We build low-voltage distribution boards and need one unit that both fuses and isolates a three-phase feeder: a three-pole NH00 fuse switch disconnector, worked by hand and mounted upright on the back panel.
It is a mid-priced catalogue item. Cost matters, but safety comes first.

1. Rating: 160 A continuous, 690 V AC, 50 Hz; insulation 800 V, impulse 8 kV; to IEC 60947-3. It must switch its load by hand.
2. Fault: 100 kA prospective at 690 V with links fitted. The links limit the peak to about 18 kA.
3. Links: NH00 to IEC 60269-2, up to 12 W each. Blades are 6 mm thick, 15 high and 78.5 over their ends. Bodies are up to 54 long, 30 wide and 48 high, reaching 15 below the blades. Grip lugs are 45 ± 1.5 apart inside and 2 thick; their heads are 20 wide and 10 high, starting 35 above the blades' lower edge, on 6 mm necks.
4. Phases 33 mm apart, to suit our cable supports.
5. Cables enter at top and bottom, with M8 lugs up to 95 mm², tightened to 12 Nm.
6. The panel has four M6 holes, 66 mm across by 25 mm high.
7. One hand opens or closes all poles with at most 150 N. The open gap is visible, and the unit stays open by itself. A 150 N push against its open end position does no damage.
8. Links are changed without tools, away from live parts. Their indicators can be read with the unit closed, and a seal wire can be fitted.
9. IP20: a 12 mm test finger touches nothing live, whether the unit is closed, open or has its links taken away.
10. Closed size within 230 mm high, 120 wide and 95 deep; at most 0.9 kg without links.
11. 60,000 units a year.

## Design

**Six blades, one hand**

The links decide most of this unit. Each has two blades, so three poles need six jaws. A separate switch in series with the fuses would need a second set of contacts. Two more 9.3 mm jaws and an 8 mm gap would add 27 mm to a unit that already comes to 204 mm, just past the 230 limit, and would add loss and copper. I let the links themselves be the moving contacts, carried in a cover.

A carrier pulled straight off is the simplest. I want about 95 N of contact force on each side of a blade. With greased silver at a friction of about 0.17, one blade takes 2 × 95 × 0.17 = 32 N to withdraw, and six take 194 N. That breaks the 150 N limit. A hinged cover gives leverage: the grip lies 160 mm from the hinge, the upper blades' contact faces 105 and the lower ones 33, so the hand needs 3 × 32 × (105 + 33) / 160 = 83 N, plus the detents. I put the hinge at the bottom, so the cover's weight holds it open.

The hinge axis stands 30 mm from the panel and 69 below the middle. The largest link body reaches down to 12 mm from the panel, and its upper corner swings out to 28.7 mm above the middle. The guard wall there stands at 28.8. With the axis at the base's rim, 45 mm out, the same corner would reach 32.5 and hit the guard.

That sweep also settles the jaws. A plain fuse base has its jaws about 56.5 mm apart inside, which puts their faces at 28.25, in the path of the largest body. Mine stand 67 apart, with a guard in front. The price is that each leaf bears on only the last 5.75 mm of the blade.

**Copper that carries, steel that presses**

Each jaw is bent from 2.5 mm copper, 9.3 mm wide. Its two leaves together have 46 mm², or 3.4 A/mm² at 160 A. If copper gave all 95 N, its root would see 95 × 18.6 / 9.7 = 182 MPa, and warm copper relaxes. I let it give about 55 N, at 105 MPa, and a 0.8 mm stainless strip round the jaw give the other 40 N.

The jaw sits on a separate flat terminal bar. Made in one piece, the blank would be a T about 79 mm wide that fills less than half of its rectangle of strip. Two blanks, joined by ultrasonic welding, waste less and leave the leaves hard. Both are stamped, then silvered together. The bar's toe has 46 mm². Beside the hole for the terminal nut only 31 mm² is left, but there the cable lug lies on the bar and shares the current.

The M8 nut is self-clinching, so no plastic lies in the clamped stack. The tail lies between moulded shoulders: 12 Nm over about 24 mm of straight edge is 500 N at each corner. Ribs lead this into the partitions, and at the outer poles the shoulder runs into the ledge wall. One 3.5 mm screw holds each bar, in a blind hole with 2 mm of plastic left toward the panel.

**Fingers, arcs and neighbours**

The base is a tray with partitions between the phases. A contact cover snaps on at each end and shields terminals and jaws in one moulding. The blades enter through slots narrower than 7 mm at the jaws, which stand 4.6 mm behind the guard's face. Perforated panels in the end walls break out for the cables.

For 8 kV I need 8 mm through air between poles, and for 800 V I take 12.5 mm along surfaces. Partitions, fins on the contact covers and dividers in the switching cover part the phases. A 30 mm link at 33 mm pitch leaves no width for fin and divider to overlap, so they meet edge to edge. A slit at the height of the links' metal end plates would leave only the gap between these: 9 mm for plates 24 mm wide, less than 8 for plates over 25. The fins therefore end 6.4 mm above the tallest plates. A link can sit 0.3 mm high and the fin's edge is 1 mm thick, so the way over it is 6.1 + 1 + 6.1 = 13.2 mm, enough through air and along surfaces. The dividers stop 0.6 mm short of the fins and swing away from them.

The upper blades travel fastest and part first, so the arc is dealt with there. Three notched steel plates a pole split and cool it, and slots of about 150 mm² a pole let the gas out along the panel.

**The switching cover**

Shelves under the links' lug heads pull the links out, and the frame above pushes them in. A sprung tongue drops 1.6 mm behind each upper lug. With the cover off, a finger presses the tongue, and the link slides 6 mm and drops out. A polycarbonate window shows the indicators. The live lugs lie only 2.5 mm behind it, so its rim dips 6 mm into a groove to lengthen the way round its edge.

The cover hooks onto two 8 mm pins, each with one flat that makes it 6.8 across. The hook's throat is 7.15 wide and lines up with the flat near the open position, 70 degrees. There the cover lifts 12 mm and comes away.

The open stop is a ridge on the lower contact cover, only 22 mm from the hinge. A 150 N push becomes 150 × 160 / 22 = 1,090 N there, about 545 N on each hook. In hooks 3.2 mm thick I estimate a local 90 MPa at the bore, against 100 to 110 for the moist plastic, which leaves little in reserve. Mine are 6.4 mm thick, for about 45 MPa, and make the unit 112 mm wide instead of 106. Nylon this thick can hide voids, so sample hooks are sawn through at the bore.

**Making and assembling it**

At 60,000 a year, all five plastic parts are injection moulded. The four housing parts are flame-retardant PA6 with 30% glass, which takes the hook and terminal loads and still bends enough for snap arms. Walls are thin and ribbed, and the grip is cored from both ends; this keeps the mass down. Screws, nuts, bolts, washers and links are bought.

1. Weld jaw to bar and silver them, slide the spring over the toe, and clinch the nut.
2. Set six contacts in the base, screw them down and grease the jaws.
3. Fit the terminal washers and bolts.
4. Push nine arc plates into the upper contact cover, then snap both contact covers on.
5. Snap the window into the switching cover and hang the links.
6. Hook the cover on at its open angle and close it.

**Check against the brief**

1. Rating: current density is at most 3.5 A/mm² outside the lug joint. Temperature rise, insulation, impulse and load switching are to be tested. The speed of the break depends on the hand. Clearance between poles is met, 13.2 mm over the fins.
2. Fault: to be tested. At 18 kA, neighbouring links push each other with about 150 N.
3. Links: met for blades and lugs; the lower pocket takes up the lug tolerance. Missed for the longest body: centred, it clears the guards by 0.1 mm above and 0.5 mm below, but the link has up to 0.5 mm of play upward and 0.3 downward, and lugs 43.5 or 46.5 mm apart shift it by 0.75 mm, so it can rub. The upper guard and jaws must move up by more than 1.15 mm (0.5 + 0.75 − 0.1), the lower ones down by more than 0.55 (0.3 + 0.75 − 0.5). With a link at its lowest, this leaves its upper blade less than 3.55 mm of bearing (5.75 − 1.15 − 0.75 − 0.3), and the deeper jaws of point 9 take more; contact force and heating must be tested there. A jaw gauge for a plain fuse base won't fit, because of the 67 mm spacing. Heating with 12 W links is to be tested.
4. Pitch: met, 33 mm.
5. Terminals: M8 met. The outer poles leave 12.5 mm from bolt axis to side wall, so the widest 95 mm² lugs are to be tried, as is the 12 Nm.
6. Panel holes: met, 66 by 25.
7. Force: about 90 N to open and 130 N to close by estimate, to be tested. The gap is met, 18 mm at its smallest, between lower blades and jaws. Staying open is met, by weight. The push on the open stop is to be tested; by estimate the hooks see about 45 MPa.
8. Link change, indicators and seal: met. The seal shows tampering but doesn't resist force.
9. IP20: missed until the jaws stand deeper, and then to be tested. I estimate that the finger stops only 0.1 to 0.2 mm short of an empty jaw, so the slots' moulding tolerance matters. Into the 7 mm gaps beside the contact covers, where the hooks run, it goes about 5 mm; the first air slit there lies 7.6 mm in. The jaws must stand deeper behind the guards, by more than this tolerance lets the finger gain; the depth is to be worked out.
10. Size: met, 204 by 112 by 84 mm; the moved jaws have 26 mm of height to spare. Mass: met, about 1,310 − 3 × 170 = 800 g.
11. Volume: met by moulding and stamping throughout. Cost: not costed.

The model that follows doesn't have the moved guards and jaws of point 3 or the deeper jaws of point 9 yet, and each holds up its release.

design.py (build123d, millimetres) builds the pieces and their assembly, and ends with product, the parts list, where each made piece names the folder of its shop programs. Its other words: bodies: what moves as one, the first standing still; joins: how the copies of a body hold; joints: a tree, each at 0 in the pose drawn; holds_by: the pair that keeps a setting, or hand, or load; lifts_off: kept on by its weight, or free to be pulled out; flexible: thin and springy; stops: copies that meet at the end of a range; followers: pushed along until they touch; order: each copy with the way it comes from, and how far; show: about six seconds of the product at work; stands: false if it is held, hung or bolted down; mounted: what a wall, door or bench holds; limbs: a latch, tab or flap that bends as part of its piece; yearly: how many are made in a year; spec: the ratings, loads, sizes and flows of such a product; turn: leaves its place by turning; tools: tool points with their payload. Part 1 of 2:

FILE: design.py
"""Three-pole NH00 fuse switch disconnector, 160 A, 690 V.

Pieces are drawn with X across the poles, Y toward the grip and Z out of the panel.
Side outlines are (Y, Z) points.
"""
from math import cos, radians, sin, sqrt, tan

from build123d import *


LENGTH, WIDTH, PITCH = 204, 112.4, 33
SIDE = WIDTH / 2
POLES = (-PITCH, 0, PITCH)
BARRIERS = (-PITCH / 2, PITCH / 2)
DRAFT, WALL, RIB, PLAY, BLEND = 0.6, 2, 1.6, 0.3, 0.5
SLOPE = tan(radians(DRAFT))

# Fuse link NH00 to IEC 60269-2; its bay takes the largest body, 54 x 30 x 48 and 15 under the blade
BLADE_Z, BLADE_T, BLADE_H, LINK_L = 27, 6, 15, 78.5
LINK_W, LINK_H, LINK_MID, END_PLATE, ELEMENT = 29.5, 42, 10, (24, 38), (0.6, 15)
LUG_GAP, LUG_TOLERANCE, LUG_T, LUG_NECK, LUG_W, LUG_UP, LUG_H = 45, 1.5, 2, 6, 20, 35, 10
LUGS = (-LUG_GAP / 2 - LUG_T, LUG_GAP / 2)
LUG_Z = BLADE_Z + LUG_UP

# Contact: jaw for the NH00 blade of IEC 60269-2
# The jaws stand wider apart than a plain base's 56.5, behind the hoods and beyond the test finger of IEC 60529
SEAT_Z, COPPER, COPPER_R = 13.5, 2.5, 2
JAW_Y, JAW_L, JAW_W, JAW_HOLE, HORN_L, HORN_FOOT = 33.5, 9.3, 22, 2.5, 6, 2.5
JAW_MID = JAW_Y + JAW_L / 2
JAW_FLAT = JAW_W / 2 - COPPER - COPPER_R
KNEE, FLARE, LEAF_RISE, LEAF_FACE = 55, 15, 2.6, 11
LEAF_SLANT = (JAW_W / 2 - COPPER - BLADE_T / 2 - (2 * COPPER_R + COPPER) * (1 - cos(radians(KNEE)))) / sin(radians(KNEE))
LEAF = [(JAW_FLAT, 90), (LEAF_RISE, KNEE), (LEAF_SLANT, -KNEE), (LEAF_FACE, -FLARE), (4, 0)]  # each straight, and the bend after it
JAW_H = COPPER + COPPER_R + LEAF_RISE + (2 * COPPER_R + COPPER) * sin(radians(KNEE)) + LEAF_SLANT * cos(radians(KNEE)) + LEAF_FACE - HORN_FOOT

# Jaw spring
SPRING_T, SPRING_W, SPRING_R, SPRING_KNEE, SPRING_BITE = 0.8, 8, 4.8, 40, 0.1
SPRING_SLANT = (JAW_FLAT + SPRING_R - COPPER - BLADE_T / 2 + SPRING_BITE - (2 * SPRING_R + SPRING_T) * (1 - cos(radians(SPRING_KNEE)))) / sin(radians(SPRING_KNEE))
SPRING_LEG = [(JAW_FLAT, 90), (5.7, SPRING_KNEE), (SPRING_SLANT, -70), (1.5, 0)]
SPRING_Y = JAW_Y + SPRING_W / 2

# Terminal bar: a toe under the jaw, and a tail for an M8 cable lug to DIN 46234 or 46235
TOE_Y, TOE_W, TAIL_Y, TAIL_W, TAIL_END, TAIL_R = 30.5, 18.5, JAW_Y + SPRING_W + 0.2, 23, 71.5, 2
SCREW_Y, SCREW_D, SCREW_L, SCREW_HOLE, SCREW_PILOT = 46.3, 3.5, 13, 3.9, 3
BOLT_Y, BOLT_D, BOLT_L, WASHER_T = 62, 8, 14, 2
NUT_HOLE, NUT_FLATS, NUT_H, NUT_SHANK = 10.5, 15, 5.5, 2.2
BAR_HALF = [(TOE_W / 2, TOE_Y, TAIL_R), (TOE_W / 2, TAIL_Y, TAIL_R), (TAIL_W / 2, TAIL_Y + 2, TAIL_R), (TAIL_W / 2, TAIL_END, TAIL_R)]  # x, y, corner radius
BAR_OUTLINE = BAR_HALF + [(-x, y, r) for x, y, r in BAR_HALF[::-1]]
SPRING_Z = sqrt(SPRING_R ** 2 - (TOE_W / 2 - JAW_FLAT) ** 2) - SPRING_R - SPRING_T  # its bends lie on the toe's edges

# Arc plates, and the exhaust slot behind each
ARC_T, ARC_W, ARC_L, ARC_Y, ARC_ZS, ARC_TIGHT, ARC_R, EXHAUST = 1, 23, 16, JAW_Y + 0.2, (52, 56, 60), 0.08, 1, (17, 2.6)
ARC_BARB = [(ARC_W / 2, 11, 0), (ARC_W / 2 + 0.2, 13, 0), (ARC_W / 2 - 0.2, 13, 0)]  # bites into the groove's floor
ARC_HALF = [(0, 9, ARC_R), (4.5, 4, ARC_R), (4.5, 0, ARC_R), (ARC_W / 2, 0, ARC_R), *ARC_BARB, (ARC_W / 2 - 0.2, ARC_L, ARC_R)]  # x, y, corner radius
ARC_OUTLINE = ARC_HALF + [(-x, y, r) for x, y, r in ARC_HALF[:0:-1]]

# Base
BASE_END, RIM, INSIDE, FLOOR_Z, STEP_Y = 83, 45, 54.4, 10.3, 28.7
LEDGE_X, LEDGE_Y, LEDGE_Z = 45.8, (46, 82), 39
PARTITION = [(TOE_Y - PLAY, 0), (90, 0), (89.6, 30), (58, 44), (40, 44), (36.3, 41), (36, 20), (TOE_Y, 20)]
PARTITION_T, SILL_X, SILL_L = 2.4, (19, 25), 4
TAIL_RIB, JAW_RIB, SEAT_END, SEAT_STEPS, BOSS_D = (10.2, 13), (5.9, 7.7), 75, (4, 9), 8
BUTTRESS_YS, BUTTRESS_T = (SCREW_Y + 1, TAIL_END - 3), 3
FIX_X, FIX_Y, FIX_D, WELL_D = 33, 12.5, 7, 14.5  # four M6 panel screws at 25 x 66
VENT_ZS, VENT_YS, VENT_L, VENT_W = [12.8 + 4.8 * k for k in range(6)], (9, 24), 12, 2.3
POCKET_Y, POCKET_W, POCKET_H, POCKET_PIT, END_NOTCH = 27.2, 6.2, 10, (4, 7.4), (4.6, 5)
LATCH_Y, LATCH_Z, LATCH_D, LATCH_H, LATCH_DEPTH = 72, 40.3, 4.4, 1.6, 0.6
OVAL_YS, OVAL_Z, SUNK_HOLE, DETENT = (-44.2, 0, 44.2), 40, (63, 6), (25.3, 41.5)
OVAL, DETENT_OVAL, SUNK_DS = (3.2, 2.4), (5.8, 2.8), (4.2, 8)
HINGE_X, HINGE_SLOT, HINGE_DEPTH, LEAD_IN = 47.1, (-80.8, -40), 7, 15
PIVOT_Y, PIVOT_Z, PIN_D, PIN_FLAT, OPEN = -69, 30, 8, 2.8, 70  # hinge

# Contact covers
CAP_END, DECK_END, DECK_X, HOOD_Y, HOOD_W, HOOD_WALL = 98, 93.5, 47.4, 28.6, 26, 1.3
UPPER_DECK, LOWER_DECK, RIDGE_Z, RIDGE_X, HOOD_TOP, HOOD_BACK, HUMP_TOP = 46, 47.5, 48, 48, 66, 56, 57.5
POST_X, POST_Y, POST_L, EYE_Z, EYE_D = 43, 47, 8, 79, 4
SEAM = [(BASE_END, RIM), (BASE_END - 0.1, LEDGE_Z), (BASE_END + PLAY, 0)]
DECK_STEP = [(LEDGE_Y[0] - 1, FLOOR_Z), (LEDGE_Y[0] - 0.6, LEDGE_Z)]
TAB_X, TAB_Z = (47, 51), (5, 6.5)
BREAK_X, BREAK_ZS, BREAK_TOP, SLIT = 11.5, (4, 22, 33), 40.5, 1
DASH_ZS, DASH_X, BREAK_SHOULDER, GAS_PORT = (5.5, 13.5, 21.5, 29.5), 5.3, (8.8, 37), (9.8, 42)
SLOT_MOUTH, BLADE_SLOT, HOOD_SLIT_X, HOOD_SLIT_W, DECK_SLIT = 9.2, 7.2, 8.5, 3.8, (11.5, 55)
HOOD_FOOT, FIN_T, FIN_TIP, FIN_END, BARRIER_SLOT = 40, 2.2, 66.4, 40, (2, 23)  # the fins end 6.4 above the tallest end plates
CHEEK_X, CHEEK_Y, CHEEK_FOOT, LINER_T = 5.6, JAW_Y - PLAY, BLADE_Z - 1 - RIB, 1.2

# Switching cover
FACE, COVER_END, COVER_TOP, PANEL_Z, SKIRT_Z = 76, -60, 62, 48.3, LEDGE_Z + PLAY
PANEL_X, SKIRT_X, BAY_X, APRON_END = 54.8, 53.9, 52.1, 76.5
GRIP_Y, GRIP_Z, GRIP_R, GRIP_BORE = 84, 77.5, 6, 5.2
KEYWAY = [(-4.7, -2.5), (0, -1.2), (0, 1.2), (-4.7, 2.5)]
ARM_FRONT, NOSE_ARC = [(58, 81), (31, FACE)], [(-53, FACE), (-58, 68)]
ARM_HOLLOW, ARM_NECK = [(64, PANEL_Z), (67.4, 59.3), (76, 66)], (81.5, 68.6)
WING = [(29, SKIRT_Z), (29, UPPER_DECK), (88.5, UPPER_DECK), (88, 47.3), (67, 50.7), (65, 51.6), (64, 53.5)]
HOOK_R, HOOK_AT, HOOK_X, HOOK_Y, HOOK_TOP, UNHOOK = 19.4, (PIVOT_Y + 8.5, PIVOT_Z - 7), 47, -38, PIVOT_Z + 6, 12
HOOK_NECK, HOOK_RELIEF_R, HOOK_RELIEF = [(-59.2, 57), (-59.2, RIM), (-58, 40), HOOK_AT, (-42, 26), (-40, SKIRT_Z)], 4.5, (-61, 38)
BORE_R = PIN_D / 2 + 0.15
THROAT = [(0, -PIN_FLAT - 0.2), (3.6, -PIN_FLAT - 0.2), (9, -PIN_FLAT - 3), (9, BORE_R + 5), (2, BORE_R), (0, BORE_R)]
DETENT_ARM, STOP_LAND, STOP_POST_X = 17, 2, 44
ROOM_Y, ROOM_Z = (-82, 95), (2, 90)
RING_YS, RING_Z, RING_D, RING_RECESS, RING_BORE, RING_HUB, SPOKE_W = (-30, 51), 57.3, 14, 10.2, 7.4, 3.2, 1.4
GROOVE_Z, GROOVE_PITCH, GROOVE_W, GROOVE_TOP, GROOVE_OPEN = 52.5, 4.5, 2.5, 28, -28
GROOVE_ENDS = (-57, -57, -56.3, -55, -52.5)
STOP_Z = PIVOT_Z + (RIDGE_Z - PIVOT_Z - (COVER_END - PIVOT_Y) * sin(radians(OPEN))) / cos(radians(OPEN))
STOP_HEEL = (COVER_END + STOP_LAND * cos(radians(OPEN)), STOP_Z - STOP_LAND * sin(radians(OPEN)))
STOP_POST = [(-58.6, STOP_HEEL[1]), (-56.4, STOP_HEEL[1]), (-56.2, 68.5), (-57.5, 66), (-59, 60)]
DIVIDER = [(-58.5, 59), (-57.8, 54), (-55.5, 49), (-39.5, 49), (-33.6, FIN_TIP + 0.6), (61, FIN_TIP + 0.6), (60, 74.5), (-53, 74.5), (-57, 68)]

# Window: its rim dips into a groove, which makes the way from a live lug to the face 16 long or more
PANE_X, PANE_Y, PANE_T, PANE_TAB, PANE_RIM, PANE_DIP, PANE_PLAY = 50.4, (-30, 40.5), 1.5, (39.5, 54), 1.3, 6, 0.2
BARB, BARB_Z, LEG_W = 0.85, 63, 10
PANE_Z = FACE - PANE_T

# Holder for the NH00 grip lugs: the upper lug places the link, and the lower pocket takes up the tolerance
HOLDER_X, SHELF_Z, NOSE_Z = LUG_W / 2 + 0.7, LUG_Z - 0.2, LUG_Z + LUG_H + PLAY
CATCH_Y, CATCH_Z, LINK_SLIDE = LUGS[1] + LUG_T + 0.5, LUG_Z + LUG_H - 1.6, 6
SHELVES = ((LUGS[0] - LUG_TOLERANCE - 0.5, LUGS[0] + LUG_T + LUG_TOLERANCE + 0.4), (LUGS[1] - PLAY, CATCH_Y - 0.1))
TONGUE_ROOT, TONGUE_W, TONGUE_T, BUTTON_Y, BUTTON_Z = 52, 6, 1.5, CATCH_Y + LINK_SLIDE + 2, 67.5

UP = (Align.CENTER, Align.CENTER, Align.MIN)
DOWN = (Align.CENTER, Align.CENTER, Align.MAX)
CUT = Mode.SUBTRACT


def span(half, middle=0):
    return middle - half, middle + half


def pad(x, y, z, draft=DRAFT, blend=0):
    """A block over the spans x and y at z[0], which narrows by the draft toward z[1] and may be rounded there."""
    way = 1 if z[1] > z[0] else -1
    with BuildPart(mode=Mode.PRIVATE) as block:
        with BuildSketch():
            Rectangle(x[1] - x[0], y[1] - y[0])
        extrude(amount=abs(z[1] - z[0]), taper=draft)
        if blend:
            fillet(block.edges() - block.edges().group_by(Axis.Z)[0], blend)
    return Plane((sum(x) / 2, sum(y) / 2, z[0]), (1, 0, 0), (0, 0, way)) * block.part


def slab(outline, x, z=None):
    """A side outline (points or a sketch) over the span x; with z, its flanks narrow from z[0] toward z[1]."""
    with BuildPart(mode=Mode.PRIVATE) as block:
        with BuildSketch(Plane.YZ.offset(min(x))):
            Polygon(*outline, align=None) if isinstance(outline, list) else add(outline)
        extrude(amount=abs(x[1] - x[0]), dir=(1, 0, 0))
        if z:
            add(pad(x, span(LENGTH), z), mode=Mode.INTERSECT)
    return block.part


def at_each(xs, shape):
    return [Pos(x, 0, 0) * shape for x in xs]


def both_sides(shape):
    return [shape, shape.mirror(Plane.YZ)]


def bent_strip(leg, thick, radius, width):
    """A strip bent alike on both sides of X = 0, its underside on Z = 0."""
    with BuildPart(mode=Mode.PRIVATE) as strip:
        with BuildSketch(Plane.XZ):
            with BuildLine():
                point, way = Vector(0, thick / 2), Vector(1, 0)
                for straight, angle in leg:
                    point = Line(point, point + way * straight) @ 1
                    if angle:
                        bend = JernArc(point, way, radius + thick / 2, angle)
                        point, way = bend @ 1, bend % 1
                offset(amount=thick / 2, side=Side.BOTH, kind=Kind.ARC)
            make_face()
            split(bisect_by=Plane(point, z_dir=-way))
            split(bisect_by=Plane.YZ)
            mirror(about=Plane.YZ)
        extrude(amount=width / 2, both=True)
    return strip.part


def rounded_outline(outline):
    """A flat blank from points (x, y, corner radius)."""
    with BuildSketch(mode=Mode.PRIVATE) as blank:
        Polygon(*[(x, y) for x, y, _ in outline], align=None)
        for x, y, radius in outline:
            if radius:
                fillet(blank.vertices().sort_by_distance((x, y))[0], radius)
    return blank.sketch


def base_hollows(top):
    """The rooms behind one end of the base: under the raised floor, and up to top in the double walls."""
    return [pad(span(INSIDE), (-5, STEP_Y), (0, FLOOR_Z - WALL), blend=BLEND),
            *both_sides(pad((LEDGE_X + 1.1, SIDE - RIB), (LEDGE_Y[0] + 1.2, LEDGE_Y[1] - 1.4), (0, top)))]


def hinge_slots():
    """The slot in the ledge in which a hook of the switching cover runs, and its lead-in at the rim."""
    x = (HINGE_X, INSIDE)
    return [pad(x, HINGE_SLOT, (RIM, PIVOT_Z)), pad((HINGE_X - 2, INSIDE), (-LEDGE_Y[0] - WALL, HINGE_SLOT[1]), (RIM, HINGE_DEPTH)),
            pad((HINGE_X, INSIDE + 1), (PIVOT_Y, -STEP_Y), (RIM, RIM - 4), LEAD_IN)]


def base_side_cuts():
    """Grooves, vents, pockets and holes of one side wall."""
    face = Plane.YZ.offset(SIDE)
    with BuildPart(mode=Mode.PRIVATE) as cuts:
        with BuildSketch(face):
            with Locations([(0, z) for z in VENT_ZS]):
                Rectangle(2 * BASE_END, VENT_W + 0.4)
            with Locations((LATCH_Y, LATCH_Z), (-LATCH_Y, LATCH_Z)):
                Circle(LATCH_D / 2 + 1, mode=CUT)
        extrude(amount=-0.5)
        with BuildSketch(face):
            with Locations([(y, VENT_ZS[0]) for y in VENT_YS]):
                SlotOverall(VENT_L, VENT_W)
            with Locations((POCKET_Y, POCKET_H / 2)):
                Rectangle(POCKET_W, POCKET_H)
            mirror(about=Plane.YZ)
        extrude(amount=-WALL)
        with BuildSketch(face):
            with Locations([(y, z) for y in VENT_YS for z in VENT_ZS[1:]]):
                SlotOverall(VENT_L, VENT_W)
            with Locations((POCKET_Y, POCKET_H)):
                Rectangle(*POCKET_PIT, align=(Align.CENTER, Align.MAX))
            with Locations((LATCH_Y, LATCH_Z)):
                Circle(LATCH_D / 2 - 0.1)
                with Locations((0, LATCH_H / 2 + 0.2)):  # square ledge for the snap lug
                    Rectangle(LATCH_D, LATCH_D, align=(Align.CENTER, Align.MIN), mode=CUT)
            with Locations((BASE_END, OVAL_Z)):
                Rectangle(*END_NOTCH)
            mirror(about=Plane.YZ)
            with Locations([(y, OVAL_Z) for y in OVAL_YS]):
                SlotOverall(*OVAL)
            with Locations(DETENT):
                SlotOverall(*DETENT_OVAL)
        extrude(amount=-3)
        with Locations([face * Pos(y, LATCH_Z) for y in span(LATCH_Y)]):
            Cylinder(LATCH_D / 2, 0.9, align=DOWN)
        with Locations(face * Pos(*SUNK_HOLE)):
            Cone(SUNK_DS[0] / 2, SUNK_DS[1] / 2, 1.1, align=DOWN)
            Cylinder(SUNK_DS[0] / 2, WALL, align=DOWN)
    return cuts.part


def make_base():
    with BuildPart() as seat:
        between_ribs = span(TAIL_RIB[0] + 1)
        add(both_sides(pad(TAIL_RIB, (SCREW_Y - 1, TAIL_END + 1), (1, SEAT_Z + COPPER))))
        add(both_sides(pad(TAIL_RIB, (TAIL_END, SEAT_END), (1, SEAT_STEPS[1]))))
        add(pad(between_ribs, (SEAT_END - RIB, SEAT_END), (1, SEAT_STEPS[0])))
        add(pad(between_ribs, span(1, SCREW_Y), (1, SEAT_Z)))
        add(both_sides(pad(JAW_RIB, (TOE_Y, SCREW_Y), (1, SEAT_Z))))
        # One rib bears the bar's toe, and one lies against a flat of the nut
        add(pad(span(TOE_W / 2), (TOE_Y - PLAY, TOE_Y + WALL), (1, SEAT_Z)))
        add(pad(span(TOE_W / 2), (STEP_Y + 1, TOE_Y + 1), (1, FLOOR_Z)))
        add(pad(between_ribs, span(1, BOLT_Y - NUT_FLATS / 2 - 1.1), (1, SEAT_Z)))
        with BuildSketch(Plane.XY.offset(1)):
            with Locations((0, SCREW_Y)):
                Circle(BOSS_D / 2)
        extrude(amount=SEAT_Z - 1, taper=DRAFT)
        # The tail lies between shoulders that take the bolt's torque; the spring lies in a notch
        add(pad(span(TAIL_W / 2 + 0.2), (0, BASE_END), (SEAT_Z + 3, SEAT_Z)), mode=CUT)
        add(pad(span(9), span(SPRING_W / 2 + 0.2, SPRING_Y), (SEAT_Z, SEAT_Z + SPRING_Z - 0.4)), mode=CUT)
    with BuildPart() as base:
        # One end of the tray, with raised floor and ledges
        add(slab([(0, 0), (BASE_END, 0), (BASE_END - RIM * SLOPE, RIM), (0, RIM)], span(SIDE)))
        add([pad(span(INSIDE), (-5, LEDGE_Y[0]), (RIM, FLOOR_Z), blend=BLEND),
             pad(span(INSIDE), (STEP_Y + 1.5, LEDGE_Y[0]), (RIM, WALL), blend=BLEND),
             pad(span(INSIDE), (0, CAP_END), (RIM, LEDGE_Z)),
             pad(span(LEDGE_X), (JAW_MID, CAP_END), (RIM, WALL), blend=BLEND),
             pad(span(INSIDE), (LEDGE_Y[1], CAP_END), (RIM, WALL)),
             *base_hollows(PIVOT_Z)], mode=CUT)
        # Ribs behind the floor, and backs of the side pockets and of the blind vents
        add(at_each(BARRIERS, pad(span(RIB / 2), (-5, STEP_Y + 1), (FLOOR_Z - 1, 0))))
        add(pad(span(SIDE - 1), span(RIB / 2, FIX_Y), (FLOOR_Z - 1, 0)))
        add(both_sides(pad((SIDE - 4.4, SIDE - 1), (POCKET_Y - 4.4, STEP_Y + 1), (FLOOR_Z - 1, 0))))
        add(both_sides(pad((SIDE - 4.4, SIDE - 1), (STEP_Y + 1, POCKET_Y + 4.4), (1, FLOOR_Z))))
        add(both_sides(pad((SIDE - 4, SIDE - 1), (-5, POCKET_Y + 4), (FLOOR_Z - 1, VENT_ZS[0] + VENT_W))))
        # Wells for the panel screws
        with Locations((FIX_X, FIX_Y), (-FIX_X, FIX_Y)):
            Cone(WELL_D / 2 + RIB, WELL_D / 2 + WALL, FLOOR_Z, align=UP)
            with Locations((0, 0, FLOOR_Z)):
                Cone(WELL_D / 2 - 0.3, WELL_D / 2, FLOOR_Z - 2.5, align=DOWN, mode=CUT)
            Cylinder(FIX_D / 2, FLOOR_Z, mode=CUT)
        # Partitions, their sill, and the contact seats
        with BuildSketch():
            Polygon((0, BASE_END - 1), (SILL_X[1], BASE_END - 1), (SILL_X[0], BASE_END + SILL_L), (0, BASE_END + SILL_L), align=None)
            mirror(about=Plane.YZ)
        extrude(amount=WALL)
        add(at_each(BARRIERS, slab(PARTITION, span(PARTITION_T / 2), (0, RIM))))
        add(at_each(POLES, seat.part))
        # Buttresses lead the bolts' torque from the seats' shoulders into the partitions
        add([pad(span(PITCH / 2 - TAIL_RIB[1] + 0.5, x), span(BUTTRESS_T / 2, y), (1, SEAT_Z + COPPER)) for x in BARRIERS for y in BUTTRESS_YS])
        with Locations([(x, SCREW_Y, SEAT_Z) for x in POLES]):
            Cone(SCREW_PILOT / 2 - 0.13, SCREW_PILOT / 2, SEAT_Z - WALL, align=DOWN, mode=CUT)
        split(bisect_by=Plane.XZ, keep=Keep.BOTTOM)
        mirror(about=Plane.XZ)
        add(base_hollows(LEDGE_Z - WALL)[1:], mode=CUT)
        Cone(1.8, 2.1, FLOOR_Z - 1, align=UP)  # sprue stub
        # Cored hinge pins bridge the slots in the lower ledges: flat in front, round where the hooks bear
        add([side for slot in hinge_slots() for side in both_sides(slot)], mode=CUT)
        with BuildSketch(mode=Mode.PRIVATE) as pin:
            with Locations((PIVOT_Y, PIVOT_Z)):
                Circle(PIN_D / 2)
            split(bisect_by=Plane.XZ.offset(-PIVOT_Z - PIN_FLAT))
        add(both_sides(slab(pin.sketch, (LEDGE_X + 1, SIDE - 1))))
        add(both_sides(pad(span(1.2, (HINGE_X + INSIDE) / 2), span(1.2, PIVOT_Y), (PIVOT_Z + PIN_FLAT, PIVOT_Z - 1))), mode=CUT)
        add(both_sides(base_side_cuts()), mode=CUT)
    return base.part


def hood_front(z, behind=0):
    """A point of the contact cover's wall that faces the fuse links."""
    return HOOD_Y + behind + (z - FLOOR_Z) * SLOPE, z


# brow: the front wall's outer and inner face up to the deck; cheek: the back edge of the walls beside a blade slot
UPPER = dict(deck=UPPER_DECK, slot_end=41, peak=(33, FIN_TIP),
             brow=([hood_front(UPPER_DECK)], [hood_front(UPPER_DECK - RIB, HOOD_WALL)]),
             hood=[hood_front(HOOD_FOOT), hood_front(56), (33, HOOD_TOP), (HOOD_BACK - 1.5, HOOD_TOP), (HOOD_BACK, HOOD_TOP - 1.5), (HOOD_BACK + 0.3, HOOD_FOOT)],
             room=[hood_front(HOOD_FOOT, HOOD_WALL), hood_front(55.5, HOOD_WALL), (34, HOOD_TOP - RIB), (HOOD_BACK - WALL, HOOD_TOP - RIB), (HOOD_BACK - RIB, HOOD_FOOT)],
             cheek=[(CHEEK_Y + 0.2, 62), (42.5, 62), (42.6, HOOD_TOP)])
LOWER = dict(deck=LOWER_DECK, slot_end=51, peak=(33, FIN_TIP),
             brow=([(31.4, LOWER_DECK), hood_front(HOOD_FOOT)], [(32.3, LOWER_DECK - RIB), hood_front(HOOD_FOOT, HOOD_WALL)]),
             hood=[hood_front(HOOD_FOOT), (31.4, LOWER_DECK), (34.5, 53), (38.5, HUMP_TOP), (42, HUMP_TOP), (54, 46.5), (54, HOOD_FOOT)],
             room=[hood_front(HOOD_FOOT, HOOD_WALL), (32.3, LOWER_DECK - RIB), (35.6, 52), (39.2, HUMP_TOP - RIB), (41.4, HUMP_TOP - RIB), (55, 43.5), (55, HOOD_FOOT)],
             cheek=[(CHEEK_Y, 39.5), (34.7, 39.5), (34.8, 47), (40, 52), (49, 49), (52.5, 46), (52.8, HOOD_TOP)])


def shield_rooms(deck, brow, room, cheek, **_):
    """The inside of a contact cover: end cap, terminal room and hoods, less the cheeks that keep a finger from the jaws."""
    terminals = [hood_front(FLOOR_Z, HOOD_WALL), (DECK_END - RIB, FLOOR_Z), (DECK_END - WALL, deck - RIB), *brow[1]]
    rooms = slab(terminals, span(DECK_X - 1.5), (FLOOR_Z, HOOD_TOP)) + at_each(POLES, slab(room, span(HOOD_W / 2 - WALL), (HOOD_FOOT, HOOD_TOP)))
    cheeks = slab([(HOOD_Y, HOOD_TOP), (HOOD_Y, CHEEK_FOOT), (CHEEK_Y - 0.2, CHEEK_FOOT), *cheek], span(CHEEK_X), (HOOD_TOP, CHEEK_FOOT))
    return [pad(span(SIDE - 1.5), (LEDGE_Y[1], CAP_END - HOOD_WALL), (0, RIM - RIB), blend=BLEND), rooms - at_each(POLES, cheeks)]


def hood_slits():
    """Air slits beside each jaw and in the side walls."""
    places = (-PITCH - HOOD_SLIT_X, -HOOD_SLIT_X, PITCH + HOOD_SLIT_X)
    return [*at_each(places, pad(span(HOOD_SLIT_W / 2), (HOOD_Y - 1, HOOD_Y + 4), (FLOOR_Z, RIM - RIB))),
            *both_sides(pad(span(2, DECK_X - 1), span(HOOD_SLIT_W / 2, JAW_MID), (FLOOR_Z, BLADE_Z + 6)))]


def blade_slots(slot_end, **_):
    """Slots that just pass the blades, flared at the mouth."""
    y = (HOOD_Y - 5, slot_end)
    mouth = pad(span(SLOT_MOUTH / 2), (0, CAP_END), (HOOD_TOP, LOWER_DECK), draft=4) & pad(span(SLOT_MOUTH), y, (HOOD_TOP, HOOD_FOOT))
    return at_each(POLES, pad(span(BLADE_SLOT / 2), y, (HOOD_TOP, BLADE_Z - 1)) + mouth)


def break_outs():
    """Perforations of the cable break-outs, gas openings and barrier slots in the end wall."""
    with BuildSketch(mode=Mode.PRIVATE) as pole:
        with Locations([(BREAK_X, z) for z in DASH_ZS]):
            Rectangle(SLIT, 6.5)
        with Locations([(DASH_X, z) for z in BREAK_ZS]):
            Rectangle(8.6, SLIT)
        with Locations(BREAK_SHOULDER):
            Rectangle(6, SLIT, rotation=-45)
        with Locations(GAS_PORT):
            Rectangle(4.4, 1.5)
        mirror(about=Plane.YZ)
        with Locations((0, BREAK_TOP)):
            Rectangle(9, SLIT)
    with BuildPart(mode=Mode.PRIVATE) as cuts:
        with BuildSketch(Plane.XZ.offset(-CAP_END)):
            add(at_each(POLES, pole.sketch))
            with Locations([(x, RIM) for x in BARRIERS]):
                Rectangle(*BARRIER_SLOT, align=(Align.CENTER, Align.MAX))
                Rectangle(4, 3, align=(Align.CENTER, Align.MAX))
        extrude(amount=2.5, dir=(0, -1, 0))
    return cuts.part


def arc_grooves():
    """The plates' grooves, each widened in the hood's back wall to an exhaust that blows along the panel"""
    groove = pad(span((ARC_W - ARC_TIGHT) / 2), (ARC_Y, HOOD_BACK + 2), (0, ARC_T + 0.1), 0)
    exhaust = pad(span(EXHAUST[0] / 2), (HOOD_BACK - WALL - 0.5, HOOD_BACK + 2), (0, EXHAUST[1]), 0)
    return [Pos(x, 0, z) * (groove + exhaust) for x in POLES for z in ARC_ZS]


def contact_cover(kind, ridges):
    """What both contact covers have: end cap, deck, hoods, floor liner, phase fins and snap arms."""
    with BuildPart(mode=Mode.PRIVATE) as cover:
        with BuildSketch():
            with Locations((0, BASE_END - 1)):
                Trapezoid(WIDTH, CAP_END - BASE_END + 1, 90 - DRAFT, align=(Align.CENTER, Align.MIN))
        extrude(amount=RIM)
        add(slab([*SEAM, (LENGTH, 0), (LENGTH, RIM)], span(WIDTH)), mode=Mode.INTERSECT)
        deck = [hood_front(FLOOR_Z), *DECK_STEP, (DECK_END, LEDGE_Z), (DECK_END - 0.2, kind["deck"]), *kind["brow"][0]]
        add(slab(deck, span(DECK_X), (FLOOR_Z, HOOD_TOP)))
        add(both_sides(pad(TAB_X, (CAP_END - 1, LENGTH / 2), TAB_Z, 0)))
        add(ridges)
        add(at_each(POLES, slab(kind["hood"], span(HOOD_W / 2), (HOOD_FOOT, HOOD_TOP))))
        # The liner lies between the links and the earthed panel screws
        add(pad(span(DECK_X), (PLAY / 2, HOOD_Y + 1), (FLOOR_Z, FLOOR_Z + LINER_T)))
        fin = [(PLAY, FLOOR_Z), (HOOD_Y + 1, FLOOR_Z), (HOOD_Y + 1, HOOD_FOOT), (FIN_END, RIM), kind["peak"], (PLAY + 0.4, FIN_TIP)]
        add(at_each(BARRIERS, slab(fin, span(FIN_T / 2), (FLOOR_Z, FACE))))
        add([*shield_rooms(**kind), *hood_slits(), *blade_slots(**kind), break_outs()], mode=CUT)
        # Ribs that lap the base's partitions, for creepage
        add(both_sides(pad((PITCH / 2 + 1.4, PITCH / 2 + 3.3), (HOOD_Y + 0.7, FIN_END), (kind["deck"] - 1, FLOOR_Z)) & slab(deck, span(DECK_X))))
        # Snap arms, each with a lug that has a lead-in below
        (low, high), out = span(LATCH_H / 2, LATCH_Z), INSIDE - 0.25
        arm = [(LATCH_Y - 2, low), (BASE_END + 1, low), (BASE_END + 1, RIM - PLAY), (LATCH_Y + 3, low + 3.8), (LATCH_Y - 2, low + 2)]
        add(both_sides(slab(arm, (out - 1.2, out))))
        add(both_sides(pad((DECK_X - 1, SIDE - 1), (BASE_END, BASE_END + WALL), (RIM - 1, low))))
        with BuildSketch(Plane.XZ.offset(-LATCH_Y)):
            Polygon((out, low), (INSIDE + LATCH_DEPTH, low + 1.1), (INSIDE + LATCH_DEPTH, high), (out, high), align=None)
            mirror(about=Plane.YZ)
        extrude(amount=LATCH_D / 2 - 0.5, both=True)
    return cover.part


def make_upper_contact_cover():
    with BuildPart() as cover:
        add(contact_cover(UPPER, [pad(span(RIDGE_X), (DECK_END - 3, DECK_END - 1), (RIM - 0.5, LOWER_DECK))]))
        add(arc_grooves(), mode=CUT)
        add(pad(span(7), span(3, POST_Y + 1), (HOOD_TOP, HOOD_TOP - 0.3)), mode=CUT)  # label recess
        # Posts through the switching cover: a keeper for an optional lock, and an eye for a seal wire
        near, far = span(POST_L / 2, POST_Y)
        foot = HOOD_TOP - 1
        keeper = [(near, foot), (far - 2.5, foot), (far - 2.7, FACE + PLAY), (far - 1, FACE + PLAY), (far - 1, FACE + 1.3), (far - 3, FACE + 2.5), (near + 0.3, FACE + 2.5)]
        add(slab(keeper, span(1.5, -POST_X), (foot, LENGTH / 2)))
        add(pad(span(1.7, POST_X), (near, far), (foot, FACE - 1)))
        with BuildSketch(mode=Mode.PRIVATE) as eye:
            with Locations((POST_Y, EYE_Z - 3)):
                SlotCenterToCenter(6, POST_L - 0.4, rotation=90)
            with Locations((POST_Y, EYE_Z)):
                Circle(EYE_D / 2, mode=CUT)
        add(slab(eye.sketch, span(1.2, POST_X), (foot, LENGTH / 2)))
    return cover.part


def make_lower_contact_cover():
    with BuildPart() as cover:
        # The ridge stops the open switching cover
        stop = slab([(77.8, LEDGE_Z), (DECK_END, LEDGE_Z), (DECK_END, RIDGE_Z), (79.7, RIDGE_Z), (78, RIM + 0.5)], (DECK_X - 6, DECK_X), (FLOOR_Z, HOOD_TOP))
        add(contact_cover(LOWER, [pad(span(DECK_X - 1), (DECK_END - 5, DECK_END), (RIM - 0.5, RIDGE_Z), 0), *both_sides(stop)]))
        # Ribs lead the stop's load to the panel
        add(both_sides(pad((DECK_X - WALL, DECK_X), (BASE_END + 1, CAP_END - 0.6), (RIM - 1, 0))))
        # Bevelled edges lead the hooks in
        add(both_sides(pad((DECK_X - 1.3, SIDE), (HOOD_Y - 2, 79), (LOWER_DECK, RIM - 1), LEAD_IN)), mode=CUT)
        with BuildSketch(Plane.XY.offset(LOWER_DECK)):
            with Locations([(x, DECK_SLIT[1]) for pole in POLES for x in span(DECK_SLIT[0], pole)]):
                Circle(0.9)
                Rectangle(SLIT, 9, align=(Align.CENTER, Align.MIN))
        extrude(amount=-RIB, mode=CUT)
    return cover.part


def hook_pad():
    """Where the side wall is thicker, for a hinge hook"""
    return pad((HOOK_X, SIDE), (ROOM_Y[0] - 2, HOOK_Y), (FACE, ROOM_Z[0]))


def cover_room():
    """The inside of the switching cover, from the end wall to the apron under the grip."""
    corner = (COVER_TOP - WALL, FACE - WALL)
    with BuildSketch(mode=Mode.PRIVATE) as room:
        with BuildLine():
            inner = ThreePointArc((COVER_END + WALL, STOP_Z), (-56.2, 67.5), (-52, FACE - WALL))
            Polyline(inner @ 1, corner, (COVER_TOP - 1.7, UPPER_DECK), (COVER_TOP + 0.2, UPPER_DECK),
                     (COVER_TOP + 0.3, 49.4), (APRON_END, 47.2), (APRON_END, GRIP_Z), (ROOM_Y[1], GRIP_Z),
                     (ROOM_Y[1], ROOM_Z[0]), (ROOM_Y[0], ROOM_Z[0]), (ROOM_Y[0], STOP_Z),
                     (COVER_END, STOP_Z), STOP_HEEL, (COVER_END + WALL - 0.1, STOP_HEEL[1]), inner @ 0)
        make_face()
        fillet([room.vertices().sort_by_distance(at)[0] for at in (corner, inner @ 1)], WALL)
    return slab(room.sketch, span(BAY_X), ROOM_Z) - both_sides(hook_pad())


def finger_room():
    """The room between the grip's arms, in front of the cover and over its apron."""
    with BuildSketch(mode=Mode.PRIVATE) as room:
        Polygon((0, FACE), (COVER_TOP, FACE), (COVER_TOP + 0.3, 51.2), (APRON_END, 49), (APRON_END, GRIP_Z),
                (ROOM_Y[1], GRIP_Z), (ROOM_Y[1], ROOM_Z[1]), (0, ROOM_Z[1]), align=None)
        fillet(room.vertices().sort_by_distance((COVER_TOP, FACE))[0], 4)
    return slab(room.sketch, span(BAY_X), ROOM_Z[::-1])


def holder_openings():
    """What lies open under the window in one bay: over the four shelves, over the link's indicator and round the tongue."""
    return [*[side for low, high in SHELVES for side in both_sides(pad((LUG_NECK / 2, HOLDER_X), (low, high + 0.4), (FACE, SHELF_Z)))],
            pad(span(LUG_W / 2), (SHELVES[0][1] + LINK_SLIDE + 1, SHELVES[1][0] - WALL - 0.5), (FACE, NOSE_Z)),
            pad(span(TONGUE_W / 2 + 1.2), (CATCH_Y - 0.6, TONGUE_ROOT), (FACE, CATCH_Z + TONGUE_T))]


def lug_ways():
    """What lies open behind the noses in one bay: the room between the shelves, and the slots for the lugs' necks."""
    z = (LUG_Z - 3, NOSE_Z)
    return [pad(span(HOLDER_X - 0.2), (SHELVES[0][1], SHELVES[1][0] - WALL), z),
            *[pad(span(LUG_NECK / 2 + PLAY), (low - 0.2, high + 0.6), z) for low, high in SHELVES]]


def pane_seat():
    """The window's recess, the groove for its rim and the ways for its legs."""
    out, inner, end = PANE_X + PANE_PLAY, PANE_X - PANE_RIM - PANE_PLAY, PANE_Y[0] - PANE_PLAY
    y, groove = (end, PANE_Y[1] + PANE_PLAY), (FACE, PANE_Z - PANE_DIP - PANE_PLAY)
    return [pad(span(out), y, (FACE, PANE_Z)), pad(span(PANE_TAB[0] + PANE_PLAY), (0, PANE_TAB[1] + PANE_PLAY), (FACE, PANE_Z)),
            pad(span(out), (end, end + out - inner), groove), *both_sides(pad((inner, out), y, groove)),
            *both_sides(pad((inner - BARB, out + PANE_PLAY), span(LEG_W / 2 + PLAY), (FACE, LUG_Z - 3)))]


def post_openings():
    return both_sides(pad(span(2.3, POST_X), (POST_Y - 4.6, POST_Y + 8.5), (FACE, NOSE_Z)))


def grip_core():
    """The keyhole that hollows one half of the grip."""
    with BuildPart(mode=Mode.PRIVATE) as core:
        with BuildSketch():
            Polygon(*KEYWAY, align=None)
        extrude(amount=SIDE - 1, taper=DRAFT)
        Cone(GRIP_BORE / 2, GRIP_BORE / 2 - (SIDE - 1) * SLOPE, SIDE - 1, align=UP)
    return Plane((SIDE, GRIP_Y, GRIP_Z), (0, 1, 0), (-1, 0, 0)) * core.part


def cover_side_cuts():
    """Grooves, vents, spoked rings, detent slit and grip core of one side."""
    face = Plane.YZ.offset(SIDE)
    rings = [(y, RING_Z) for y in RING_YS]
    with BuildPart(mode=Mode.PRIVATE) as cuts:
        for top, floor in ((GROOVE_TOP, PANEL_X - 1.5), (GROOVE_OPEN, BAY_X - 0.9), (HOOK_Y + 1.5, HOOK_X - 0.2)):
            with BuildSketch(face):
                for k, end in enumerate(GROOVE_ENDS):
                    with Locations(((top + end) / 2, GROOVE_Z + k * GROOVE_PITCH)):
                        SlotOverall(top - end, GROOVE_W)
                with Locations(rings):
                    Circle(RING_D / 2, mode=CUT)
            extrude(amount=floor - SIDE)
        with Locations([face * Pos(*at) for at in rings]):
            Cone(RING_RECESS / 2 - 0.5, RING_RECESS / 2, 3, align=DOWN)
        with BuildSketch(face):
            with Locations(rings):
                Circle(RING_BORE / 2)
                Circle(RING_HUB / 2, mode=CUT)
                with PolarLocations(RING_BORE / 3, 3, start_angle=90):
                    Rectangle(RING_BORE / 2, SPOKE_W, mode=CUT)
            with Locations((DETENT[0] - DETENT_ARM, RIM - 0.8)):
                SlotOverall(DETENT_ARM + 6, 1.2, align=(Align.MIN, Align.CENTER))
        extrude(amount=BAY_X - 0.9 - SIDE)
        add(grip_core())
    return cuts.part


def make_switching_cover():
    grip = Vector(GRIP_Y, GRIP_Z)
    with BuildSketch() as panel:
        with BuildLine():
            crown = CenterArc(grip, GRIP_R, -55, 148)
            ThreePointArc(crown @ 1, *ARM_FRONT)
            Line(ARM_FRONT[1], NOSE_ARC[0])
            ThreePointArc(*NOSE_ARC, (COVER_END, STOP_Z))
            Polyline((COVER_END, STOP_Z), (COVER_END, PANEL_Z), ARM_HOLLOW[0])
            ThreePointArc(*ARM_HOLLOW)
            ThreePointArc(ARM_HOLLOW[2], ARM_NECK, crown @ 0)
        make_face()
        fillet([panel.vertices().sort_by_distance(corner)[0] for corner in ((COVER_END, PANEL_Z), NOSE_ARC[0])], 2.5)
    with BuildPart() as body:
        add(slab(panel.sketch, span(PANEL_X)))
        fillet(body.faces().filter_by(Axis.X).edges(), BLEND)
    with BuildPart() as bosses:
        with BuildSketch(Plane.YZ.offset(PANEL_X)):
            with Locations(grip):
                Circle(GRIP_R - 0.6)
            split(bisect_by=Plane.YZ.offset(GRIP_Y - 4.2))
            with Locations([(y, RING_Z) for y in RING_YS]):
                Circle(RING_D / 2)
        extrude(amount=1)
        fillet(bosses.edges().group_by(Axis.X)[-1], 0.3)
    with BuildSketch() as skirt:
        with Locations(HOOK_AT):
            Circle(HOOK_R)
        split(bisect_by=Plane.XZ.offset(-HOOK_TOP))
        Polygon(*HOOK_NECK, *WING, align=None)
        with Locations(HOOK_RELIEF):
            Circle(HOOK_RELIEF_R, mode=CUT)
        # The hook's flared throat lets the pin pass only near the open stop
        with Locations((PIVOT_Y, PIVOT_Z)):
            Circle(BORE_R, mode=CUT)
            Polygon(*THROAT, align=None, rotation=180 - OPEN, mode=CUT)
    with BuildPart() as tongue:
        # Its square end springs in behind the upper lug; a finger on the button frees the link
        add(pad(span(TONGUE_W / 2), (CATCH_Y, TONGUE_ROOT + 1), (CATCH_Z + TONGUE_T, CATCH_Z)))
        add(pad(span(TONGUE_W), (TONGUE_ROOT, TONGUE_ROOT + 2.5), (NOSE_Z, CATCH_Z)))
        add(pad(span(TONGUE_W / 2 - 0.2), span(1.5, BUTTON_Y), (CATCH_Z, BUTTON_Z), blend=BLEND))
    with BuildPart() as cover:
        add([body.part, slab(skirt.sketch, span(SKIRT_X))])
        add([cover_room(), finger_room()], mode=CUT)
        # Grip, its end discs, the rings and the detent pips
        with BuildSketch(Plane.YZ):
            with Locations(grip):
                Circle(GRIP_R)
            with Locations((GRIP_Y - 1.5, GRIP_Z)):
                Circle(GRIP_R - 1)
        extrude(amount=BAY_X, both=True)
        add(both_sides(bosses.part))
        with BuildSketch(Plane.YZ.offset(SKIRT_X)):
            with Locations(DETENT):
                SlotOverall(5, 3.3)
        mirror(extrude(amount=1, taper=45), about=Plane.YZ)
        # Posts behind the open stop, dividers, and the window's frame
        add(both_sides(slab(STOP_POST, (STOP_POST_X, BAY_X), (FACE, RIM))))
        add(at_each(BARRIERS, slab(DIVIDER, span(RIB / 2), (FACE, RIM))))
        end, under_groove = PANE_Y[0] - WALL, (FACE - 1, PANE_Z - PANE_DIP - RIB)
        add(pad(span(BAY_X + 1), (end, PANE_TAB[1] + 1), (FACE - 1, NOSE_Z)))
        add(pad(span(BAY_X + 1), (end, end + 5), under_groove))
        add(both_sides(pad((PANE_X - 3.5, BAY_X + 1), (end, PANE_Y[1] + RIB), under_groove)))
        add(both_sides(pad((PANE_X, BAY_X + 1), span(LEG_W / 2), (FACE - 1, BARB_Z))))
        # Fuse holders: shelves pull the lugs' heads, and the frame and its noses push them
        add(at_each(POLES, pad(span(HOLDER_X + RIB), (SHELVES[0][0] - WALL, SHELVES[1][1]), (PANE_Z, SHELF_Z - RIB))))
        for cut in holder_openings() + lug_ways():
            add(at_each(POLES, cut), mode=CUT)
        add(at_each(POLES, tongue.part))
        add([*pane_seat(), *post_openings(), *both_sides(cover_side_cuts())], mode=CUT)
    return cover.part


def make_window():
    inner, tip, rim = PANE_X - PANE_RIM, BARB_Z - 2.5, (PANE_Z, PANE_Z - PANE_DIP)
    with BuildPart() as window:
        add([pad(span(PANE_X), PANE_Y, (PANE_Z, FACE)), pad(span(PANE_TAB[0]), (0, PANE_TAB[1]), (PANE_Z, FACE))])
        add(pad(span(PANE_X), (PANE_Y[0], PANE_Y[0] + PANE_RIM), rim))
        below, above = span(LEG_W / 2 + 1.5)
        add([side for y in ((PANE_Y[0], below), (above, PANE_Y[1])) for side in both_sides(pad((inner, PANE_X), y, rim))])
        leg = [(inner, PANE_Z), (inner + 0.2, tip), (PANE_X, tip), (PANE_X + BARB, BARB_Z - 0.7), (PANE_X + BARB, BARB_Z - 0.1),
               (PANE_X + 0.15, BARB_Z - 0.1), (PANE_X, PANE_Z)]
        add(both_sides(Rot(0, 0, 90) * slab(leg, span(LEG_W / 2), (PANE_Z, tip))))
    return window.part


def make_contact():
    with BuildPart() as contact:
        add(bent_strip(LEAF, COPPER, COPPER_R, JAW_L))
        with Locations([(0, y, JAW_H) for y in span(JAW_L / 2)]):
            Box(JAW_W, JAW_L - HORN_L, 10, align=UP, mode=CUT)
        Hole(JAW_HOLE / 2)
    return contact.part


def make_terminal_bar():
    with BuildPart() as bar:
        with BuildSketch():
            add(rounded_outline(BAR_OUTLINE))
            with Locations((0, BOLT_Y)):
                Circle(NUT_HOLE / 2, mode=CUT)
            with Locations((0, SCREW_Y)):
                Circle(SCREW_HOLE / 2, mode=CUT)
        extrude(amount=COPPER)
    return bar.part


def make_jaw_spring():
    with BuildPart() as spring:
        add(bent_strip(SPRING_LEG, SPRING_T, SPRING_R, SPRING_W))
    return spring.part


def make_arc_plate():
    with BuildPart() as plate:
        with BuildSketch():
            add(rounded_outline(ARC_OUTLINE))
        extrude(amount=ARC_T)
    return plate.part


def make_fuse_link():
    """The metal of the bought link: blades, end plates with grip lugs, and the element between them"""
    with BuildPart() as link:
        with BuildSketch(Plane.XZ):
            Rectangle(*ELEMENT, align=(Align.CENTER, Align.MIN))
        extrude(amount=LUG_GAP / 2)
        with BuildSketch(Plane.XZ.offset(LUG_GAP / 2)):
            with Locations((0, LINK_MID)):
                RectangleRounded(*END_PLATE, 2)
            Rectangle(LUG_NECK, LUG_UP, align=(Align.CENTER, Align.MIN))
            with Locations((0, LUG_UP + LUG_H / 2)):
                RectangleRounded(LUG_W, LUG_H, 1)
        extrude(amount=LUG_T)
        with BuildSketch(Plane.XZ.offset(LUG_GAP / 2)) as blade:
            Rectangle(BLADE_T, BLADE_H, align=(Align.CENTER, Align.MIN))
            chamfer(blade.vertices().group_by(Axis.Y)[0], 1.5)
        extrude(amount=(LINK_L - LUG_GAP) / 2)
        mirror(about=Plane.XZ)
    return link.part


def make_fuse_body():
    """The ceramic of the bought link, with its indicator"""
    with BuildPart() as body:
        with BuildSketch(Plane.XZ):
            with Locations((0, LINK_MID)):
                RectangleRounded(LINK_W, LINK_H, 3)
            Rectangle(*ELEMENT, align=(Align.CENTER, Align.MIN), mode=CUT)
        extrude(amount=LUG_GAP / 2, both=True)
        with Locations((0, 0, LINK_MID + LINK_H / 2)):
            Cylinder(2.5, 1)
    return body.part


def make_contact_screw():
    with BuildPart() as screw:
        with BuildSketch(Plane.XZ):
            Polygon((0, -SCREW_L), (0.35, -SCREW_L), (SCREW_D / 2, 2.8 - SCREW_L), (SCREW_D / 2, 0), (3.3, 0), (3.3, 1.7), (2.25, 2.9), (0, 2.9), align=None)
        revolve()
        with BuildSketch(Plane.XY.offset(2.9)):
            Rectangle(3.6, 0.8)
            Rectangle(0.8, 3.6)
        extrude(amount=-1.7, mode=CUT)
    return screw.part


def make_press_nut():
    with BuildPart() as nut:
        with BuildSketch():
            RegularPolygon(NUT_FLATS / 2, 6, major_radius=False)
        extrude(amount=-NUT_H)
        Cylinder(NUT_HOLE / 2, NUT_SHANK, align=UP)
        with BuildSketch():  # knurled ring, which sinks into the tail
            with PolarLocations(NUT_HOLE / 2 - 0.2, 24):
                RegularPolygon(0.45, 4)
        extrude(amount=NUT_SHANK / 2)
        Hole(BOLT_D / 2)
    return nut.part


def make_terminal_washer():  # drawn pressed flat
    with BuildPart() as washer:
        Cylinder(9, WASHER_T, align=UP)
        Hole(4.2)
    return washer.part


def make_terminal_bolt():
    with BuildPart() as bolt:
        with BuildSketch():
            RegularPolygon(6.5, 6, major_radius=False)
        extrude(amount=5.3)
        Cylinder(BOLT_D / 2, BOLT_L, align=DOWN)
        chamfer(bolt.edges().sort_by(Axis.Z)[0], 0.6)
    return bolt.part


def mounted(x, y, z):
    """A point of the pieces' frame, as it lies with the unit upright on its panel."""
    return [z, x, y + LENGTH / 2]

if __name__ == "__main__":
    upright = Plane(mounted(0, 0, 0), (0, 1, 0), (1, 0, 0)).location
    seats = [upright * Pos(x, 0, SEAT_Z) * Rot(0, 0, turn) for turn in (0, 180) for x in POLES]
    contact, spring, plate, link, ceramic = make_contact(), make_jaw_spring(), make_arc_plate(), make_fuse_link(), make_fuse_body()
    bar, screw, nut, washer, bolt = make_terminal_bar(), make_contact_screw(), make_press_nut(), make_terminal_washer(), make_terminal_bolt()
    assembly = Compound(children=[
        upright * make_base(),  # Base-1
        upright * make_upper_contact_cover(),  # Upper contact cover-1
        upright * Rot(0, 0, 180) * make_lower_contact_cover(),  # Lower contact cover-1
        upright * make_switching_cover(),  # Switching cover-1
        upright * make_window(),  # Window-1
        *[seat * bar for seat in seats],  # Terminal bar
        *[seat * Pos(0, JAW_MID, COPPER) * contact for seat in seats],  # Contact
        *[seat * Pos(0, SPRING_Y, SPRING_Z) * spring for seat in seats],  # Jaw spring
        *[seat * Pos(0, SCREW_Y, COPPER) * screw for seat in seats],  # Contact screw
        *[seat * Pos(0, BOLT_Y, 0) * nut for seat in seats],  # Press nut
        *[seat * Pos(0, BOLT_Y, COPPER) * washer for seat in seats],  # Terminal washer
        *[seat * Pos(0, BOLT_Y, COPPER + WASHER_T) * bolt for seat in seats],  # Terminal bolt
        *[upright * Pos(x, ARC_Y, z) * plate for x in POLES for z in ARC_ZS],  # Arc plate
        *[upright * Pos(x, 0, BLADE_Z) * link for x in POLES],  # Fuse link
        *[upright * Pos(x, 0, BLADE_Z) * ceramic for x in POLES],  # Fuse body
    ])


def copies(name, count):
    return [f"{name}-{k + 1}" for k in range(count)]


FUSE, FUSES = "NH00 fuse link gG 160 A 690 V 12 W", copies("Fuse link", 3) + copies("Fuse body", 3)
FRONT, BACK = [1, 0, 0], [-1, 0, 0]
HINGE = {"at": mounted(0, PIVOT_Y, PIVOT_Z), "axis": [0, 1, 0]}
product = {
    "name": "NH00 fuse switch disconnector",
    "yearly": 60000,
    "pieces": {
        "Base": {"folder": "base", "material": "PA6-GF30 V0", "finish": "#c4c4c2 plastic"},
        "Upper contact cover": {"folder": "upper_contact_cover", "material": "PA6-GF30 V0", "finish": "#c4c4c2 plastic"},
        "Lower contact cover": {"folder": "lower_contact_cover", "material": "PA6-GF30 V0", "finish": "#c4c4c2 plastic"},
        "Switching cover": {"folder": "switching_cover", "material": "PA6-GF30 V0", "finish": "#757a84 plastic"},
        "Window": {"folder": "window", "material": "PC V0", "finish": "clear"},
        "Contact": {"folder": "contact", "material": "copper ETP", "finish": "silver"},  # half hard; its faces get contact grease
        "Terminal bar": {"folder": "terminal_bar", "material": "copper ETP", "finish": "silver"},
        "Jaw spring": {"folder": "jaw_spring", "material": "stainless spring steel 301", "finish": "stainless steel", "flexible": True},
        "Arc plate": {"folder": "arc_plate", "material": "steel DC01", "finish": "nickel"},
        "Contact screw": {"bought": f"TAPPING {SCREW_D}x{SCREW_L}"},
        "Press nut": {"bought": "self-clinching nut M8", "material": "steel", "finish": "zinc steel", "grams": 5,
                      "threads": [{"male": False, "d": BOLT_D, "pitch": 1.25, "from": [0, 0, NUT_SHANK], "to": [0, 0, -NUT_H]}]},
        "Terminal washer": {"bought": "conical spring washer DIN 6796 M8", "material": "spring steel", "finish": "zinc steel", "grams": 3},
        "Terminal bolt": {"bought": f"ISO4017 M{BOLT_D}x{BOLT_L}"},
        "Fuse link": {"bought": FUSE, "material": "copper", "finish": "silver", "grams": 55},
        "Fuse body": {"bought": FUSE, "material": "ceramic steatite", "finish": "white ceramic", "grams": 115},
    },
    "bodies": {"base": ["Base-1"], "cover": ["Switching cover-1", "Window-1", *FUSES]},
    "joins": [
        ["Upper contact cover-1", "Base-1", "snap"],
        ["Lower contact cover-1", "Base-1", "snap"],
        ["Window-1", "Switching cover-1", "snap"],
        *[[name, "Switching cover-1", "snap"] for name in copies("Fuse link", 3)],  # they hang with 0.5 of play behind the square end of a sprung tongue
        *[[name, "Upper contact cover-1", "press"] for name in copies("Arc plate", 9)],  # pushed into grooves and held by their barbs
        *[[f"Contact-{k}", f"Terminal bar-{k}", "weld"] for k in range(1, 7)],  # ultrasonic, 6 wide along the jaw's middle, so that the copper stays hard
        *[[f"Press nut-{k}", f"Terminal bar-{k}", "press"] for k in range(1, 7)],  # self-clinched: the knurl drives copper into the shank's undercut
        *[[f"Jaw spring-{k}", f"Contact-{k}", "clamp"] for k in range(1, 7)],
    ],
    # It comes off only at the open stop, raised against its weight by UNHOOK and then drawn forward
    "joints": [{"name": "switch", "type": "hinge", "on": "base", "moves": "cover", **HINGE, "range": [0, OPEN],
                "holds_by": ["Contact-2", "Fuse link-2"], "lifts_off": True}],
    "stops": [{"joint": "switch", "at": 0, "between": ["Switching cover-1", "Upper contact cover-1"]},
              {"joint": "switch", "at": OPEN, "between": ["Switching cover-1", "Lower contact cover-1"]}],
    "limbs": [{"name": name, "of": "Switching cover-1", "at": mounted(way * (SKIRT_X - 1), DETENT[0] - DETENT_ARM + 1, DETENT[1]), "axis": [way, 0, 0], "range": [0, 3.5],
               "box": [[way * SKIRT_X - 3, DETENT[0] - DETENT_ARM + 1, SKIRT_Z - 1], [way * SKIRT_X + 3, DETENT[0] + 5, RIM - 0.8]]}
              for name, way in (("left detent", -1), ("right detent", 1))],
    "followers": [{"joint": name, "between": [name, "Base-1"], "toward": -1} for name in ("left detent", "right detent")],
